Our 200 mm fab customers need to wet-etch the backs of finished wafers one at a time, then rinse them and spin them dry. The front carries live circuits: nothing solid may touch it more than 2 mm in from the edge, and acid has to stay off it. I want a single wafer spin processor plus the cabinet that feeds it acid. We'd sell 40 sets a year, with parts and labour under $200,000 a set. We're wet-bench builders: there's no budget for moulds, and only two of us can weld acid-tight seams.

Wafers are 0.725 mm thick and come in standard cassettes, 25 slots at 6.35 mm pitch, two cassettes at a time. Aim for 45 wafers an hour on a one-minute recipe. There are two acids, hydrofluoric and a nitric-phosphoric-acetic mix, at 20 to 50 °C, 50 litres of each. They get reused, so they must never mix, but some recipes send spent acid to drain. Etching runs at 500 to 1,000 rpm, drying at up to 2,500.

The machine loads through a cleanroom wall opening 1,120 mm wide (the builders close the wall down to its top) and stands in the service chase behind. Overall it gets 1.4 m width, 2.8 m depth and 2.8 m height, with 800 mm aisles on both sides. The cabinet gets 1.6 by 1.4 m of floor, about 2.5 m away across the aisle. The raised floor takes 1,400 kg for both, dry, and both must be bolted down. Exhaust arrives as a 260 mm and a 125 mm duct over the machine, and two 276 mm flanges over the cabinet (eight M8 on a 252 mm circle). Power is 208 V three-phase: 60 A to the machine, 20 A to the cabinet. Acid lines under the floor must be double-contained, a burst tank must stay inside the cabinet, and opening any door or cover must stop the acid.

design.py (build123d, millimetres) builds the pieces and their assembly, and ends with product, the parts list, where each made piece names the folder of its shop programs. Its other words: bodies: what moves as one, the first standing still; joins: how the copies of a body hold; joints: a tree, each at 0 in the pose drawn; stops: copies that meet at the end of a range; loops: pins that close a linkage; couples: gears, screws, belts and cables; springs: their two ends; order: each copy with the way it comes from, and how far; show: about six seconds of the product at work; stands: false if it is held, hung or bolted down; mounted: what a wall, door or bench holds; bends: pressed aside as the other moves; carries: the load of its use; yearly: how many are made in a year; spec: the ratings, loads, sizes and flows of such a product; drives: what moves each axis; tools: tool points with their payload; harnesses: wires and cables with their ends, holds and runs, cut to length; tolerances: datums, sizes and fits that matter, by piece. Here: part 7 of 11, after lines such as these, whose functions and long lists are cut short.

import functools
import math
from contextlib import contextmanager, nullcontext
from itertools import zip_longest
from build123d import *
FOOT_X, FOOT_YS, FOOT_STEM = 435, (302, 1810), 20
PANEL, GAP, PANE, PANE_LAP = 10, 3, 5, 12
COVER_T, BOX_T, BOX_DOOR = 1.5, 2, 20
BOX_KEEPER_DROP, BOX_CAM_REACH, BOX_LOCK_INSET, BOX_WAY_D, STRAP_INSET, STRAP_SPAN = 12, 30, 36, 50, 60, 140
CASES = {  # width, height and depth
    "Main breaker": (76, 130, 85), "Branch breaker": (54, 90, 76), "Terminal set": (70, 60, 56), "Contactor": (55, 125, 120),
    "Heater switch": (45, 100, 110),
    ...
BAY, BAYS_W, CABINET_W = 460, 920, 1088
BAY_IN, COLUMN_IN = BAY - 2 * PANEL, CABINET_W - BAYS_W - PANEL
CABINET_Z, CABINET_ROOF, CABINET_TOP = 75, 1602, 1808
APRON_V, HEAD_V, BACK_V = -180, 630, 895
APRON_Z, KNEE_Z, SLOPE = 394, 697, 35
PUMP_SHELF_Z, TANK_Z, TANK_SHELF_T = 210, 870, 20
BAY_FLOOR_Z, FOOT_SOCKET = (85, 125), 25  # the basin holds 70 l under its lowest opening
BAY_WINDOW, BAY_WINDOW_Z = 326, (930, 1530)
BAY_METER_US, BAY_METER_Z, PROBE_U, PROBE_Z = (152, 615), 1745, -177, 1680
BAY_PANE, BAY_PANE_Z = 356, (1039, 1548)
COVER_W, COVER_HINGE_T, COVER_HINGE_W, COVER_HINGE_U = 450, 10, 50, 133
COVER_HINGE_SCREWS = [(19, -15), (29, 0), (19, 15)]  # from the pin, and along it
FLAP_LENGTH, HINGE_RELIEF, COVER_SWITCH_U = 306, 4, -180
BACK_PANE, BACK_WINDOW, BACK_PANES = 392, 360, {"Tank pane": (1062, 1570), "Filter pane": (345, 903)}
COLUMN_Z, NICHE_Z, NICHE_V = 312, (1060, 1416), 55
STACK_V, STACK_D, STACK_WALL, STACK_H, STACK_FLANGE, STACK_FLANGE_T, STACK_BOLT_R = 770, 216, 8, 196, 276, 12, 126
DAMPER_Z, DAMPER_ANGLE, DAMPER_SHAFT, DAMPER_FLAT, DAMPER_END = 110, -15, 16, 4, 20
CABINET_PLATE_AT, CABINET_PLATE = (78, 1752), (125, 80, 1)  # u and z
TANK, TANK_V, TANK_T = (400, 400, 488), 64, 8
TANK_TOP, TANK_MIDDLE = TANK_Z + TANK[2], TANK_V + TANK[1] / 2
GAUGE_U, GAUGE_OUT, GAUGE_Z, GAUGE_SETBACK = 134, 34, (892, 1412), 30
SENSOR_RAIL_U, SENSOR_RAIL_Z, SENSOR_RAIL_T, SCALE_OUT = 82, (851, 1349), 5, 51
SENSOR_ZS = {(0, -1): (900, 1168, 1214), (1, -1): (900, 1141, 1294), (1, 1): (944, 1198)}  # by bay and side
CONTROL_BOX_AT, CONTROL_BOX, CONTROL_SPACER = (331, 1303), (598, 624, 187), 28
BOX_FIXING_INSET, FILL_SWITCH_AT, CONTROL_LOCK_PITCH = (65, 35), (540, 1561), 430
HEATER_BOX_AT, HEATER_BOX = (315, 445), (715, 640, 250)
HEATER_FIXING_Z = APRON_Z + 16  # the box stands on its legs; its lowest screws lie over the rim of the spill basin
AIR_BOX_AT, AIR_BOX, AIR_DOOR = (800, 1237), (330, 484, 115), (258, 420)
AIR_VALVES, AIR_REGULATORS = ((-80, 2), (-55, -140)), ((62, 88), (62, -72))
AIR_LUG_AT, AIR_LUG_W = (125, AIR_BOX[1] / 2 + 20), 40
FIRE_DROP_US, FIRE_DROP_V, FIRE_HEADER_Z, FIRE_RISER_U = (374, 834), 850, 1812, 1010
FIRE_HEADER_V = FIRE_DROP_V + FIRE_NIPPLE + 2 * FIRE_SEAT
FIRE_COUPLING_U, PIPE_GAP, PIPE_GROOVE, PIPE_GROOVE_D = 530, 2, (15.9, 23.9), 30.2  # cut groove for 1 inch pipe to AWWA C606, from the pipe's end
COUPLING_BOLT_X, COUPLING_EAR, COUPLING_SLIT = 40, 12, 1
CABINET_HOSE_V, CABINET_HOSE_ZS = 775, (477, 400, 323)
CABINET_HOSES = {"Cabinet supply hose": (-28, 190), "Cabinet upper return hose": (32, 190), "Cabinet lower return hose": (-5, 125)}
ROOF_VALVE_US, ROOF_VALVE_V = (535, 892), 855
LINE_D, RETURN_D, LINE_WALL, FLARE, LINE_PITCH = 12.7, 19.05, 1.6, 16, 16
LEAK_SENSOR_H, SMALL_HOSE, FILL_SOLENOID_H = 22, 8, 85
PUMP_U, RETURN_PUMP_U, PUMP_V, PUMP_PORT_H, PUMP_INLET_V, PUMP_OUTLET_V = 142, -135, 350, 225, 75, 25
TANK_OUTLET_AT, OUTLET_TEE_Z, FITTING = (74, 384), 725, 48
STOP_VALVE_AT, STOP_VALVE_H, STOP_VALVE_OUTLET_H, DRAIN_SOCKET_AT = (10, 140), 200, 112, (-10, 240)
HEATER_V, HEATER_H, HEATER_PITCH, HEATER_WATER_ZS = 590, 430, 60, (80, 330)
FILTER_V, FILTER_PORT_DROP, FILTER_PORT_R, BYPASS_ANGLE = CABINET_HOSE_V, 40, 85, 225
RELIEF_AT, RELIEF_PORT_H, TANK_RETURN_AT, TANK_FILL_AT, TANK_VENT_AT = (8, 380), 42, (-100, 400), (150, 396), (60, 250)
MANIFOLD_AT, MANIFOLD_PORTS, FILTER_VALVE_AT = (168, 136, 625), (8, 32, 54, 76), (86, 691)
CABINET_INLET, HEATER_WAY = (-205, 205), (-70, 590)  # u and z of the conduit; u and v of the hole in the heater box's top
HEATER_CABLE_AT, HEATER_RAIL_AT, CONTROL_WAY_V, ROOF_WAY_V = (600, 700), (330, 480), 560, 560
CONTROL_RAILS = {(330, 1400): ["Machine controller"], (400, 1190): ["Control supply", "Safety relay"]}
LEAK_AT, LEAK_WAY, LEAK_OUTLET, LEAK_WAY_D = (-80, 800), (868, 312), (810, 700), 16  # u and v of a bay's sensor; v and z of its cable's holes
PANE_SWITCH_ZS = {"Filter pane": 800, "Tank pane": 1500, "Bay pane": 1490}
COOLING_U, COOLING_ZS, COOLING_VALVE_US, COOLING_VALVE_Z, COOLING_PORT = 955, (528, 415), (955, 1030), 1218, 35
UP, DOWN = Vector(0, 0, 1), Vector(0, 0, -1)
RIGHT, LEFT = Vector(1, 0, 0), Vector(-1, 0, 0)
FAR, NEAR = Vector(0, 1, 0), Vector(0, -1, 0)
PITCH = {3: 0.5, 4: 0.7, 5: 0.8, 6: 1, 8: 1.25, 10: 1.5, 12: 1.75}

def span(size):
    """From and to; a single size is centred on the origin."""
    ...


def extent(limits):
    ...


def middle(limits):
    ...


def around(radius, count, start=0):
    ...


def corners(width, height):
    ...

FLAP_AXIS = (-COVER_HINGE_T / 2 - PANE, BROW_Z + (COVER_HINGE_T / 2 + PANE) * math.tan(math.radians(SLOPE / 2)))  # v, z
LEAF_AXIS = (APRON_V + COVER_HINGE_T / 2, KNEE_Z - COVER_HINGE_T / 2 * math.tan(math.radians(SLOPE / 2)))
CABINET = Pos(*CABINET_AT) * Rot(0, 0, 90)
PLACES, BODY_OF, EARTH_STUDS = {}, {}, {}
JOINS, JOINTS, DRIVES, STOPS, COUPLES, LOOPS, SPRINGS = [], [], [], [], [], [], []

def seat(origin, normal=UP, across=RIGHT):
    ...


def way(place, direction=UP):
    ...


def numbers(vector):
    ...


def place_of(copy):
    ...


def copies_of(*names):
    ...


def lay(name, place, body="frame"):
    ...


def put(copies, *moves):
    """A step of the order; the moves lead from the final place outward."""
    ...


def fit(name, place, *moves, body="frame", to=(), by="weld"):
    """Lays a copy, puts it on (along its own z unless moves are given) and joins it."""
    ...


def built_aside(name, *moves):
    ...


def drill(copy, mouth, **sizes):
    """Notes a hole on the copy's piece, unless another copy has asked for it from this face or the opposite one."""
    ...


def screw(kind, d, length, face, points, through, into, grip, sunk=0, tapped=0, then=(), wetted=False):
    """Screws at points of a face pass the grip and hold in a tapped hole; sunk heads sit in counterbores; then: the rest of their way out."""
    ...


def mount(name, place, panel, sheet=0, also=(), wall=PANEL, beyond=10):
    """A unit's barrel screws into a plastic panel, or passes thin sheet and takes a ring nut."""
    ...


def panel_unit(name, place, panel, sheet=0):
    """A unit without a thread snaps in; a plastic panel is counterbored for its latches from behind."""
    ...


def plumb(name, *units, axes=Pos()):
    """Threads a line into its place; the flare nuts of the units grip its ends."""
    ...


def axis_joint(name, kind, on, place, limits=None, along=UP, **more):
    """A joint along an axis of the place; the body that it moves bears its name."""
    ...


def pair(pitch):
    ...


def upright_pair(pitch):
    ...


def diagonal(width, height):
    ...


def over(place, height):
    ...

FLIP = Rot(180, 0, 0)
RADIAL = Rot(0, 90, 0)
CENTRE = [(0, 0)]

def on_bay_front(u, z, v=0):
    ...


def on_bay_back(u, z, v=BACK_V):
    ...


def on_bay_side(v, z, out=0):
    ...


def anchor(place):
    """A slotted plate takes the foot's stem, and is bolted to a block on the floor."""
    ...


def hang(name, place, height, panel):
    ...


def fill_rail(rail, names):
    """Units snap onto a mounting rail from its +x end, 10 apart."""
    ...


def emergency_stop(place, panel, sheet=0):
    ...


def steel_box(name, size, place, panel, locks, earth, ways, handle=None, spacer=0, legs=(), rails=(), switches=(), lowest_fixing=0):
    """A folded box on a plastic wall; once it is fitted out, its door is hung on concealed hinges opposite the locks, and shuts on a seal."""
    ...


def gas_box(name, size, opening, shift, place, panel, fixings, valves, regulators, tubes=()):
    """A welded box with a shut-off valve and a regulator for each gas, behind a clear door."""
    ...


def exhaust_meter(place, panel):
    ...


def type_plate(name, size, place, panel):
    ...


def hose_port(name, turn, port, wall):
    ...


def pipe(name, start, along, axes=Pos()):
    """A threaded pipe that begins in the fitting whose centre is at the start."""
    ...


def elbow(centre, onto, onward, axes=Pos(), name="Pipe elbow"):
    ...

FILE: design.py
def weld_tank(number, axes, shelf):
    with built_aside(f"tank {number + 1}", way(CABINET, RIGHT) * 500):
        floor = fit("Tank floor", over(axes, TANK_Z), to=[shelf], by="rests")
        wall = fit(("First tank wall", "Second tank wall")[number], axes * Pos(0, TANK_MIDDLE, TANK_Z), to=[floor])
        lid = fit("Tank lid", over(axes, TANK_TOP - TANK_T), to=[wall])
        for hand in (hand for bay, hand in SENSOR_ZS if bay == number):
            port = axes * seat((hand * GAUGE_U, TANK_V, GAUGE_Z[0]), NEAR)
            drill(wall, port, d=8, depth=TANK_T)
            fit("Level gauge", port, to=[wall, lid])
            rail = fit("Sensor rail", axes * seat((hand * SENSOR_RAIL_U, TANK_V, middle(SENSOR_RAIL_Z)), NEAR, RIGHT * hand), to=[wall])
            for z in SENSOR_ZS[number, hand]:
                place = axes * seat((hand * (SENSOR_RAIL_U - SENSOR_RAIL_T / 2), TANK_V - GAUGE_OUT, z), LEFT * hand, UP)
                mount("Level sensor", place, rail, wall=SENSOR_RAIL_T)
        mount("Relief valve", axes * Pos(*RELIEF_AT, TANK_TOP), lid, wall=TANK_T)
        mount("Fill solenoid", axes * Pos(*TANK_FILL_AT, TANK_TOP), lid, wall=TANK_T)
    return fit("Outlet valve", axes * Pos(*TANK_OUTLET_AT, TANK_Z), DOWN * 40, way(CABINET, RIGHT) * 300, to=[floor])


def plumb_bay(number, axes, bay):
    """Gives the filter and the return pump, to which the lines from the hoses come later."""
    sideways, shelf = way(CABINET, RIGHT) * 500, bay["Pump shelf"]
    outlet = weld_tank(number, axes, bay["Tank shelf"])
    mount("Stop valve", axes * Pos(*STOP_VALVE_AT, PUMP_SHELF_Z), shelf)
    socket = mount("Drain socket", axes * seat((DRAIN_SOCKET_AT[0], BACK_V, DRAIN_SOCKET_AT[1]), FAR), bay["Bay back"])
    JOINS.append([socket, bay["Bay back"], "weld"])  # it passes the basin's wall, so its flange is welded all round
    units = []
    for name, u, v, pitch in (("Bellows pump", RETURN_PUMP_U, PUMP_V, 250), ("Bellows pump", PUMP_U, PUMP_V, 250),
                              ("Heat exchanger", PUMP_U, HEATER_V, 146)):
        place = axes * Pos(u, v, PUMP_SHELF_Z)
        units.append(fit(name, place, sideways))
        screw("Button", 6, 20, over(place, 12), diagonal(112, pitch), units[-1:], shelf, 12)
    return_pump, pump, heater = units
    place = axes * Pos(PUMP_U, FILTER_V, TANK_Z - TANK_SHELF_T)
    cartridge = fit("Chemical filter", place, sideways)
    screw("Cap", 6, 30, over(place, TANK_SHELF_T), pair(80), [bay["Tank shelf"]], cartridge, TANK_SHELF_T)
    for name, *ends in (("Suction", outlet, pump), ("Discharge", pump, heater), ("Filter", heater, cartridge)):
        plumb(f"{name} line", *ends, axes=axes)
    fit("Filter drain valve", axes * seat((-BAY_IN / 2, *FILTER_VALVE_AT), RIGHT, FAR), way(CABINET, NEAR) * 400, to=[bay["left"]])
    return {"filter": cartridge, "return pump": return_pump}


def build_stack(number, place, roof):
    stack = fit("Stack", place, UP * 300, to=[roof])
    drill(stack, over(place * seat(UP * (PROBE_Z - CABINET_ROOF), LEFT, UP), STACK_D / 2), d=5, depth=STACK_WALL + 1, tap=5, pitch=PITCH[5])
    flange = fit("Stack flange", over(place, STACK_H), to=[stack])
    duct = fit("Stack duct", over(place, STACK_H + STACK_FLANGE_T))
    screw("Hexagon", 8, 20, over(place, STACK_H) * FLIP, around(STACK_BOLT_R, 8, 22.5), [flange], duct, STACK_FLANGE_T, tapped=STACK_FLANGE_T)
    axle = over(place, DAMPER_Z) * Rot(0, 0, DAMPER_ANGLE) * RADIAL
    body = axis_joint(f"damper {number + 1}", "hinge", "frame", axle)
    bearings = [over(end, STACK_D / 2) for end in (axle, axle * FLIP)]
    for bearing in bearings:
        drill(stack, bearing, d=DAMPER_SHAFT + 0.2, depth=STACK_WALL + 2)
    spindle = fit("Damper spindle", axle, way(axle) * 300, body=body)
    fit("Damper blade", axle * seat((0, DAMPER_FLAT, 0), FAR), UP * 450, body=body, to=[spindle])
    fit("Damper dial", bearings[0], body=body, to=[spindle], by="glue")
    JOINTS[-1]["holds_by"] = [fit("Stack plug", bearings[1], body=body), stack]
    drill(JOINTS[-1]["holds_by"][0], bearings[1] * FLIP, d=DAMPER_SHAFT, depth=DAMPER_END + 4, tap=DAMPER_SHAFT, pitch=2)


def weld_bay(number, u):
    """A bay's panels, hot-gas welded round its tank; u is its middle."""
    axes, sideways = CABINET * Pos(u, 0), way(CABINET, RIGHT) * 500
    left = fit(("Bay outer side", "Bay bolted side")[number], axes * seat((-BAY / 2, 0, 0), RIGHT, FAR))
    if number == 0:
        mount("Heater gland", CABINET * seat((PANEL, *HEATER_CABLE_AT), RIGHT, FAR), left)
    places = {
        "Bay floor": over(axes, BAY_FLOOR_Z[0]),
        "Bay apron": on_bay_front(u, CABINET_Z, APRON_V + PANEL),
        "Bay back": on_bay_back(u, 0),
        "Pump shelf": over(axes, PUMP_SHELF_Z),
        "Tank shelf": over(axes, TANK_Z),
        "Bay roof": over(axes, CABINET_ROOF),
        "Head back": on_bay_front(u, CABINET_ROOF, HEAD_V),
        ("First bay front", "Second bay front")[number]: on_bay_front(u, 0),
    }
    panels = [fit(name, place, sideways, to=[left]) for name, place in places.items()]
    bay = dict(zip(places, panels), left=left, front=panels[-1])
    JOINS.extend([bay[level], bay[wall], "weld"] for level in ("Bay floor", "Pump shelf") for wall in ("Bay apron", "Bay back"))
    JOINS.extend([bay[level], bay["Bay back"], "weld"] for level in ("Tank shelf", "Bay roof"))
    JOINS.extend([bay["Bay roof"], bay[wall], "weld"] for wall in ("front", "Head back"))
    fit("Leak sensor", axes * Pos(*LEAK_AT, BAY_FLOOR_Z[1]), sideways, to=[bay["Bay floor"]], by="glue")
    bay |= plumb_bay(number, axes, bay)
    bay["right"] = fit("Bay side", axes * seat((BAY / 2 - PANEL, 0, 0), RIGHT, FAR), to=panels)
    fit("Air manifold", axes * Pos(MANIFOLD_AT), way(CABINET, NEAR) * 400, to=[bay["right"]])
    fit("Interlock switch", on_bay_back(u + COVER_SWITCH_U, APRON_Z - 10, APRON_V + PANEL), UP * 30, way(CABINET, NEAR) * 200, to=[bay["Bay apron"]],
        by="glue")
    for name, z in PANE_SWITCH_ZS.items():
        jamb, panel = ((on_bay_back(u - BAY_WINDOW / 2 - 11, z, PANEL), "front") if name == "Bay pane" else
                       (on_bay_front(u - BACK_WINDOW / 2 - 11, z, BACK_V - PANEL), "Bay back"))
        fit("Interlock switch", jamb * Rot(0, 0, 90), way(CABINET, RIGHT) * 24, way(jamb) * -100, to=[bay[panel]], by="glue")
    fit("Apron lip", on_bay_front(u, APRON_Z, APRON_V), to=[bay["Bay apron"]])
    with built_aside(f"stack {number + 1}", UP * 300):
        build_stack(number, axes * Pos(0, STACK_V, CABINET_ROOF), bay["Bay roof"])
    for x, v in corners(BAY - 90, (APRON_V + 40, BACK_V - 45)):
        drill(bay["Bay floor"], axes * Pos(x, v, BAY_FLOOR_Z[0]) * FLIP, d=FOOT_STEM, depth=FOOT_SOCKET, tap=FOOT_STEM, pitch=2.5)
        fit("Levelling foot", axes * Pos(x, v), DOWN * 60)
    return bay


def flag_hinges(fixed, moving, plates):
    """Two flag hinges between two leaves of a cover; both places lie on the pin, +x along their leaf, +z away from it."""
    reach = COVER_HINGE_W + 0.2
    for hand in (1, -1):
        inner, outer = (Pos(way(CABINET, RIGHT) * hand * (COVER_HINGE_U + shift)) for shift in (0, reach))
        outward, seats = way(CABINET, RIGHT) * hand, (inner * fixed, outer * moving)
        turn = Pos() if way(fixed, FAR).dot(outward) > 0 else FLIP
        halves = [lay("Cover hinge pin leaf", seats[0] * turn, BODY_OF[plates[0]]), lay("Cover hinge eye leaf", seats[1], BODY_OF[plates[1]])]
        put(halves, (way(fixed) + way(moving)) * 20)
        for place, half, leaf in zip(seats, halves, plates):
            screw("Countersunk", 4, 16, over(place, COVER_HINGE_T / 2), COVER_HINGE_SCREWS, [half], leaf, COVER_HINGE_T)


def guarded_pane(label, name, place, x):
    """A pane with the magnet for its interlock switch on its inner face."""
    with built_aside(f"{name.lower()} of the {label}", way(place) * 100):
        pane = fit(name, place)
        fit("Interlock magnet", place * Pos(x, PANE_SWITCH_ZS[name] - place.position.Z) * FLIP * Rot(0, 0, 90), to=[pane], by="glue")
    return pane


def glaze_bay(label, u, bay):
    place = on_bay_front(u, middle(BAY_PANE_Z))
    width, height = BAY_PANE - 14, extent(BAY_PANE_Z) - 16
    rim = corners(width, height) + corners(width, extent(BAY_PANE_Z) / 3) + [(x, height / 2) for x in span(width / 3)]
    pane = guarded_pane(label, "Bay pane", place, 12 - BAY_WINDOW / 2)
    screw("Countersunk", 4, 12, over(place, PANE), rim, [pane], bay["front"], PANE)
    brow, knee = (on_bay_front(u, z, v) for v, z in (FLAP_AXIS, LEAF_AXIS))
    flap = axis_joint(f"{label} cover", "hinge", "frame", brow, (0, 174 - SLOPE), LEFT, holds_by="hand")
    leaf = axis_joint(f"{label} cover fold", "hinge", flap, knee, (0, 180 - SLOPE), RIGHT, slack=True, after={flap: 90})  # it hangs free
    upward, sloping, behind = Rot(0, 0, 90), Rot(-SLOPE, 0, 0) * Rot(0, 0, -90), -COVER_HINGE_T / 2 - PANE
    hanging = knee * Rot(0, 0, -90) * FLIP
    with built_aside(flap, way(brow) * 100):
        plates = [fit("Cover strip", over(brow * upward, behind), to=[bay["front"]], by="glue"),
                  fit("Cover flap", over(brow * sloping, behind), body=flap)]
        flag_hinges(brow * upward, brow * sloping, plates)
        plates.append(fit("Cover leaf", over(hanging, behind), DOWN * 50, body=leaf))
        flag_hinges(knee * sloping * Rot(0, 180, 0), hanging, plates[1:])
        fit("Interlock magnet", on_bay_back(u + COVER_SWITCH_U, APRON_Z + 14, APRON_V), body=leaf, to=plates[-1:], by="glue")
        fit("Pane handle", on_bay_front(u, APRON_Z + 90, APRON_V - PANE), body=leaf, to=plates[-1:], by="glue")
    place = on_bay_front(u + 196, 1284)
    screw("Button", 6, 60, over(place, 50), CENTRE, [fit("Cover catch", place * Rot(0, 0, 40))], bay["front"], 50)
    for name, z in BACK_PANES.items():
        place = on_bay_back(u, middle(z), BACK_V - 4)
        pane = guarded_pane(label, name, place, BACK_WINDOW / 2 - 12)
        screw("Countersunk", 4, 12, over(place, PANE), pair(BACK_PANE - 16) + upright_pair(extent(z) - 16), [pane], bay["Bay back"], PANE)
        vent = fit("Vent plate", over(place, PANE), to=[pane], by="glue")
        screw("Cap", 6, 30, over(place, PANE + PANEL + 22), CENTRE, [fit("Vent disc", over(place, PANE + PANEL))], vent, 22)
        fit("Pane handle", place * Pos(0, -160, PANE), to=[pane], by="glue")


def weld_column(wall):
    u, sideways = BAYS_W + COLUMN_IN / 2, way(CABINET, RIGHT) * 300
    axes = CABINET * Pos(u, 0)
    panels = [
        ("Column upper front", on_bay_front(u, NICHE_Z[1], PANEL)), ("Niche back", on_bay_front(u, NICHE_Z[0], NICHE_V + PANEL)),
        ("Column lower front", on_bay_front(u, COLUMN_Z, PANEL)), ("Column back", on_bay_front(u, COLUMN_Z, BACK_V)),
        ("Niche sill", over(axes, NICHE_Z[0] - PANEL)), ("Niche sill", over(axes, NICHE_Z[1])),
        ("Column deck", over(axes, COLUMN_Z)), ("Column deck", over(axes, CABINET_ROOF - PANEL)),
        ("Column head back", on_bay_front(u, CABINET_ROOF, HEAD_V)), ("Column top", over(axes, CABINET_TOP - PANEL)),
    ]
    return [fit(name, place, sideways, to=[wall]) for name, place in panels]


BUTTON_PITCH = 25


def row(names, u, z):
    return [(f"{name} button", u + BUTTON_PITCH * k, z) for k, name in enumerate(names.split())]


INSTRUMENTS = [  # piece, u and z on the first bay, the second bay and the column
    [*row("Red Red", 48, 1710), *row("Green", 362, 1764), *row("Red Red Red Red", 337, 1743), *row("Yellow", 411, 1708), ("Panel meter", 349, 1708)],
    [*row("Green Green Green Red", 801, 1768), *row("Red Red Red Red", 801, 1747), *row("Yellow", 876, 1711), ("Panel meter", 811, 1710),
     ("Panel timer", 716, 1725)],
    [*row("Red Red", 994, 1612), ("Flow display", 1003, 1544)],
]


def build_side_boxes(wall):
    face, u, underside = HEATER_BOX_AT[0] - HEATER_BOX[0] / 2, -136, HEATER_BOX_AT[1] - HEATER_BOX[1] / 2
    legs = [CABINET * Pos(-HEATER_BOX[2] / 2, v, underside) * Rot(0, 0, turn) for v, turn in ((face + 8, 0), (face + HEATER_BOX[0] - 8, 180))]
    with steel_box("Heater box", HEATER_BOX, on_bay_side(*HEATER_BOX_AT), wall, [(HEATER_BOX[0] / 2 - BOX_LOCK_INSET, 0)],
                   CABINET * Pos(-100, 120, underside + BOX_T), [CABINET * Pos(*HEATER_WAY, underside + HEATER_BOX[1])], "Wing latch",
                   legs=legs, rails=[on_bay_side(*HEATER_RAIL_AT, BOX_T)], lowest_fixing=HEATER_FIXING_Z) as box:
        for name, shift, z in (("Yellow button", 0, 713), ("Red button", 0, 659), ("Green button", -18, 592), ("Red button", 18, 592),
                               ("Green button", -13, 530), ("Red button", 13, 530), ("Louvred vent", 0, 295)):
            panel_unit(name, on_bay_front(u + shift, z, face), box, BOX_T)
        mount("Conduit body", on_bay_front(*CABINET_INLET, face), box, BOX_T)
        fill_rail(copies_of("Mounting rail")[-1], ("Terminal set", "Branch breaker", "Contactor", "Heater switch", "Heater switch"))
    earth, *rails = (on_bay_side(*point, CONTROL_SPACER + BOX_T) for point in ((CONTROL_WAY_V + 20, 1120), *CONTROL_RAILS))
    locks = [(CONTROL_BOX[0] / 2 - BOX_LOCK_INSET, y) for y in span(CONTROL_LOCK_PITCH)]
    inlet = CABINET * Pos(HEATER_WAY[0], CONTROL_WAY_V, CONTROL_BOX_AT[1] - CONTROL_BOX[1] / 2) * FLIP
    with steel_box("Control box", CONTROL_BOX, on_bay_side(*CONTROL_BOX_AT, CONTROL_SPACER), wall, locks, earth, [inlet],
                   spacer=CONTROL_SPACER, rails=rails, switches=[on_bay_side(*FILL_SWITCH_AT, CONTROL_SPACER)]) as box:
        face, u = CONTROL_BOX_AT[0] - CONTROL_BOX[0] / 2, -CONTROL_SPACER - CONTROL_BOX[2] / 2
        emergency_stop(on_bay_front(u, 1533, face), box, BOX_T)
        for name, shift, z in (("Green button", 0, 1467), ("Red button", -33, 1158), ("Green button", 33, 1158), ("Buzzer", 0, 1119),
                               ("Cabinet isolator", 0, 1050)):
            panel_unit(name, on_bay_front(u + shift, z, face), box, BOX_T)
        for z in (1174, 1426):
            mount("Toggle switch", on_bay_front(u, z, face), box, wall=BOX_T)
        screw("Button", 4, 10, on_bay_front(u, 1411, face), CENTRE, [], box, 0)  # it plugs a spare hole
        place = on_bay_front(u, 1325, face)
        screw("Button", 4, 10, over(place, BOX_T), corners(136, 136), [fit("Control blank", place)], box, BOX_T)
        for rail, names in zip(copies_of("Mounting rail")[-2:], CONTROL_RAILS.values()):
            fill_rail(rail, names)
        for shift, v in ((-45, 100), (12, 100), (-45, 300), (-45, 360)):
            mount("Box connector", CABINET * Pos(u + shift, v, CONTROL_BOX_AT[1] + CONTROL_BOX[1] / 2), box, BOX_T)
    gas_box("Air box", AIR_BOX, AIR_DOOR, 0, on_bay_side(*AIR_BOX_AT), wall, [*((x, 25 - AIR_DOOR[1] / 2) for x in (-65, 100)), AIR_LUG_AT],
            AIR_VALVES, AIR_REGULATORS)
    hang("Leak amplifier", on_bay_side(800, 902), CASES["Leak amplifier"][1], wall)
    for (name, (turn, _)), z in reversed(list(zip(CABINET_HOSES.items(), CABINET_HOSE_ZS))):
        hose_port(name, turn, on_bay_side(CABINET_HOSE_V, z), wall)


def build_cabinet_fire_pipes(bays):
    """Each half of the header is screwed together from its nozzle outward; the last elbow swings its stub into line, and the coupling joins them."""
    near, far, head = ((u, FIRE_HEADER_V, FIRE_HEADER_Z) for u in (*FIRE_DROP_US, FIRE_RISER_U))
    for u, bay in zip(FIRE_DROP_US, bays):
        drop = (u, FIRE_DROP_V, FIRE_HEADER_Z)
        mount("Pipe bulkhead", CABINET * Pos(u, FIRE_DROP_V, CABINET_ROOF), bay["Bay roof"], beyond=36)
        fit("Fire drop", CABINET * Pos(u, FIRE_DROP_V, CABINET_ROOF - 5))
        elbow(drop, DOWN, FAR, CABINET)
        pipe("Fire nipple", drop, FAR, CABINET)
    fit("Pipe tee", CABINET * seat(far, NEAR, LEFT), way(CABINET, FAR) * 40)
    halves = [pipe("Fire header", far, LEFT, CABINET)]
    pipe("Fire header end", far, RIGHT, CABINET)
    elbow(head, LEFT, DOWN, CABINET)
    with built_aside("fire header stub", way(CABINET, FAR) * 60):
        elbow(near, NEAR, RIGHT, CABINET)
        halves.append(pipe("Fire header stub", near, RIGHT, CABINET))
    joint = CABINET * seat((FIRE_COUPLING_U, FIRE_HEADER_V, FIRE_HEADER_Z), RIGHT, UP)
    shells = [fit("Coupling half", place, way(place, FAR) * 25, UP * 150, to=halves, by="clamp") for place in (joint, joint * Rot(0, 0, 180))]
    for shell, other in (shells, shells[::-1]):
        ear = place_of(shell) * seat((COUPLING_BOLT_X, COUPLING_EAR, 0), FAR)
        screw("Hexagon", 10, 30, ear, CENTRE, [shell], other, COUPLING_EAR + COUPLING_SLIT / 2)
    riser = pipe("Cabinet fire riser", head, DOWN, CABINET)
    fit("Pipe coupling", CABINET * Pos(FIRE_RISER_U, FIRE_HEADER_V, 285), DOWN * 350, to=[riser], by="clamp")

def build_chemical_cabinet():
    centres = {"first bay": BAY / 2, "second bay": BAYS_W - BAY / 2}
    with built_aside("chemical cabinet", NEAR * 2500):
        bays = []
        for label, u in centres.items():
            with built_aside(label, way(CABINET, RIGHT) * 200):
                bays.append(weld_bay(len(bays), u))
        for v, opening in ((30, NEAR), (820, FAR)):
            screw("Button", 6, 20, CABINET * seat((BAY + PANEL, v, 1000), RIGHT, FAR), upright_pair(880), [bays[1]["left"]], bays[0]["right"], PANEL,
                  then=[way(CABINET, RIGHT) * 70, way(CABINET, opening) * 300])
        column, niche, lower_front, back, *_ = weld_column(bays[1]["right"])
        type_plate("Cabinet plate", CABINET_PLATE, on_bay_back(*CABINET_PLATE_AT, HEAD_V), bays[0]["Head back"])
        mount("White annunciator", on_bay_front(60, 1766), bays[0]["front"])
        for front, instruments in zip((bays[0]["front"], bays[1]["front"], column), INSTRUMENTS):
            for name, u, z in instruments[::-1]:  # what screws in goes first
                panel_unit(name, on_bay_front(u, z), front)
        for bay, u in zip(bays, BAY_METER_US):
            exhaust_meter(on_bay_front(u, BAY_METER_Z), bay["front"])
        fit("Instrument blank", on_bay_front(255, 1723), to=[bays[0]["front"]], by="glue")
        for u in COOLING_VALVE_US:
            mount("Cooling valve", on_bay_front(u, COOLING_VALVE_Z, NICHE_V), niche)
        build_side_boxes(bays[0]["left"])
        for name, bay in zip(("First", "Second"), bays):
            plumb(f"{name} supply line", bay["filter"], axes=CABINET * Pos(BAY / 2, 0))
            plumb(f"{name} return line", bay["return pump"], axes=CABINET * Pos(BAY / 2, 0))
        build_cabinet_fire_pipes(bays)
        for u in ROOF_VALVE_US:
            mount("Filling valve", CABINET * Pos(u, ROOF_VALVE_V, CABINET_ROOF), bays[1]["Bay roof"])
        outside = CABINET * seat((CABINET_W, 0, 0), RIGHT, FAR)
        cover = fit("Column side", over(outside, -PANEL))  # it unscrews for the cooling valves
        for edge, v, zs in ((column, PANEL / 2, [CABINET_TOP - 150]), (lower_front, PANEL / 2, [COLUMN_Z + 300]),
                            (back, BACK_V - PANEL / 2, [COLUMN_Z + 150, CABINET_ROOF - 150])):
            screw("Countersunk", 5, 20, outside, [(v, z) for z in zs], [cover], edge, PANEL)
        for (label, u), bay in zip(centres.items(), bays):
            lid = fit("Head top", CABINET * Pos(u, 0, CABINET_TOP - PANEL))
            screw("Countersunk", 5, 20, CABINET * Pos(u, HEAD_V - PANEL / 2, CABINET_TOP), pair(BAY_WINDOW), [lid], bay["Head back"], PANEL)
            glaze_bay(label, u, bay)
        anchor(CABINET * Pos(BAY + 45, APRON_V + 40))
        for u, turn in ((45, 0), (BAYS_W - 45, 180)):  # the forks at the back open away from each other
            anchor(CABINET * Pos(u, BACK_V - 45) * Rot(0, 0, turn))


# ======== Hoses and wiring

HARNESSES = []
PILOT, AIR, HOUSE_AIR, COOLANT = "PU hose 4x2.5", "PU hose 6x4", "PU hose 9.5x6.4", "PU hose 10x6.5"
MEDIA, HOUSE_GAS, LIQUID, WASTE, OVERFLOW = "PFA hose 8x6", "PFA hose 9.5x7.5", "PFA hose 10x8", "PFA hose 12.7x9.5", "PFA hose 19x16"
CABLE_DS = {
    "Cat6": 5.8, "2x0.25 cable": 4, "3x0.25 cable": 4.3, "4x0.25 cable": 4.8, "6x0.25 cable": 5.4, "13x0.25 cable": 7.6, "2x0.5 cable": 5,
    "3x2.5 cable": 8.5, "4x0.25 screened cable": 5.3, "7x0.34 screened cable": 6.9, "14x0.34 screened cable": 8.9,
    "6x0.75 screened cable": 8, "16x0.5 screened cable": 10.6,
    "4x0.25 screened robot cable": 5.2, "8x0.34 screened robot cable": 7, "4x1 screened robot cable": 7.6,
}
CORE_COLOURS = ("white", "brown", "green", "yellow", "grey", "pink", "blue", "red", "black", "violet")
NET_COLOURS = {"L1": "brown", "L2": "black", "L3": "grey", "PE": "green-yellow", "24V": "red", "48V": "orange", "GND": "blue"}
PLUGS = ("M8", "M12", "M12 power", "M17", "M23", "M40", "D-sub", "pluggable 3.81", "pluggable 5.08")
OPEN_CABINET = "Filling valve-2"  # the last step before the cabinet is closed
OPEN_RACK = "Robot base-1"  # racks and robot are in; hood, doors and panels are still off
BOARD_PINS = {}  # connector: the net on each of its pins


def port(copy, at, out, by="fitting"):
    """An end on a copy, in its piece's coordinates."""
    return {"on": copy, "by": by, "at": numbers((place_of(copy) * Pos(at)).position), "out": numbers(way(place_of(copy), Vector(out)))}


def wide_port(copy, at, out, bore=LINE_D):
    """A fitting that bears on the rim of a wide bore."""
    return port(copy, Vector(at) + Plane(Vector(at), z_dir=Vector(out)).x_dir * (bore - SMALL_HOSE + 1) / 2, out)
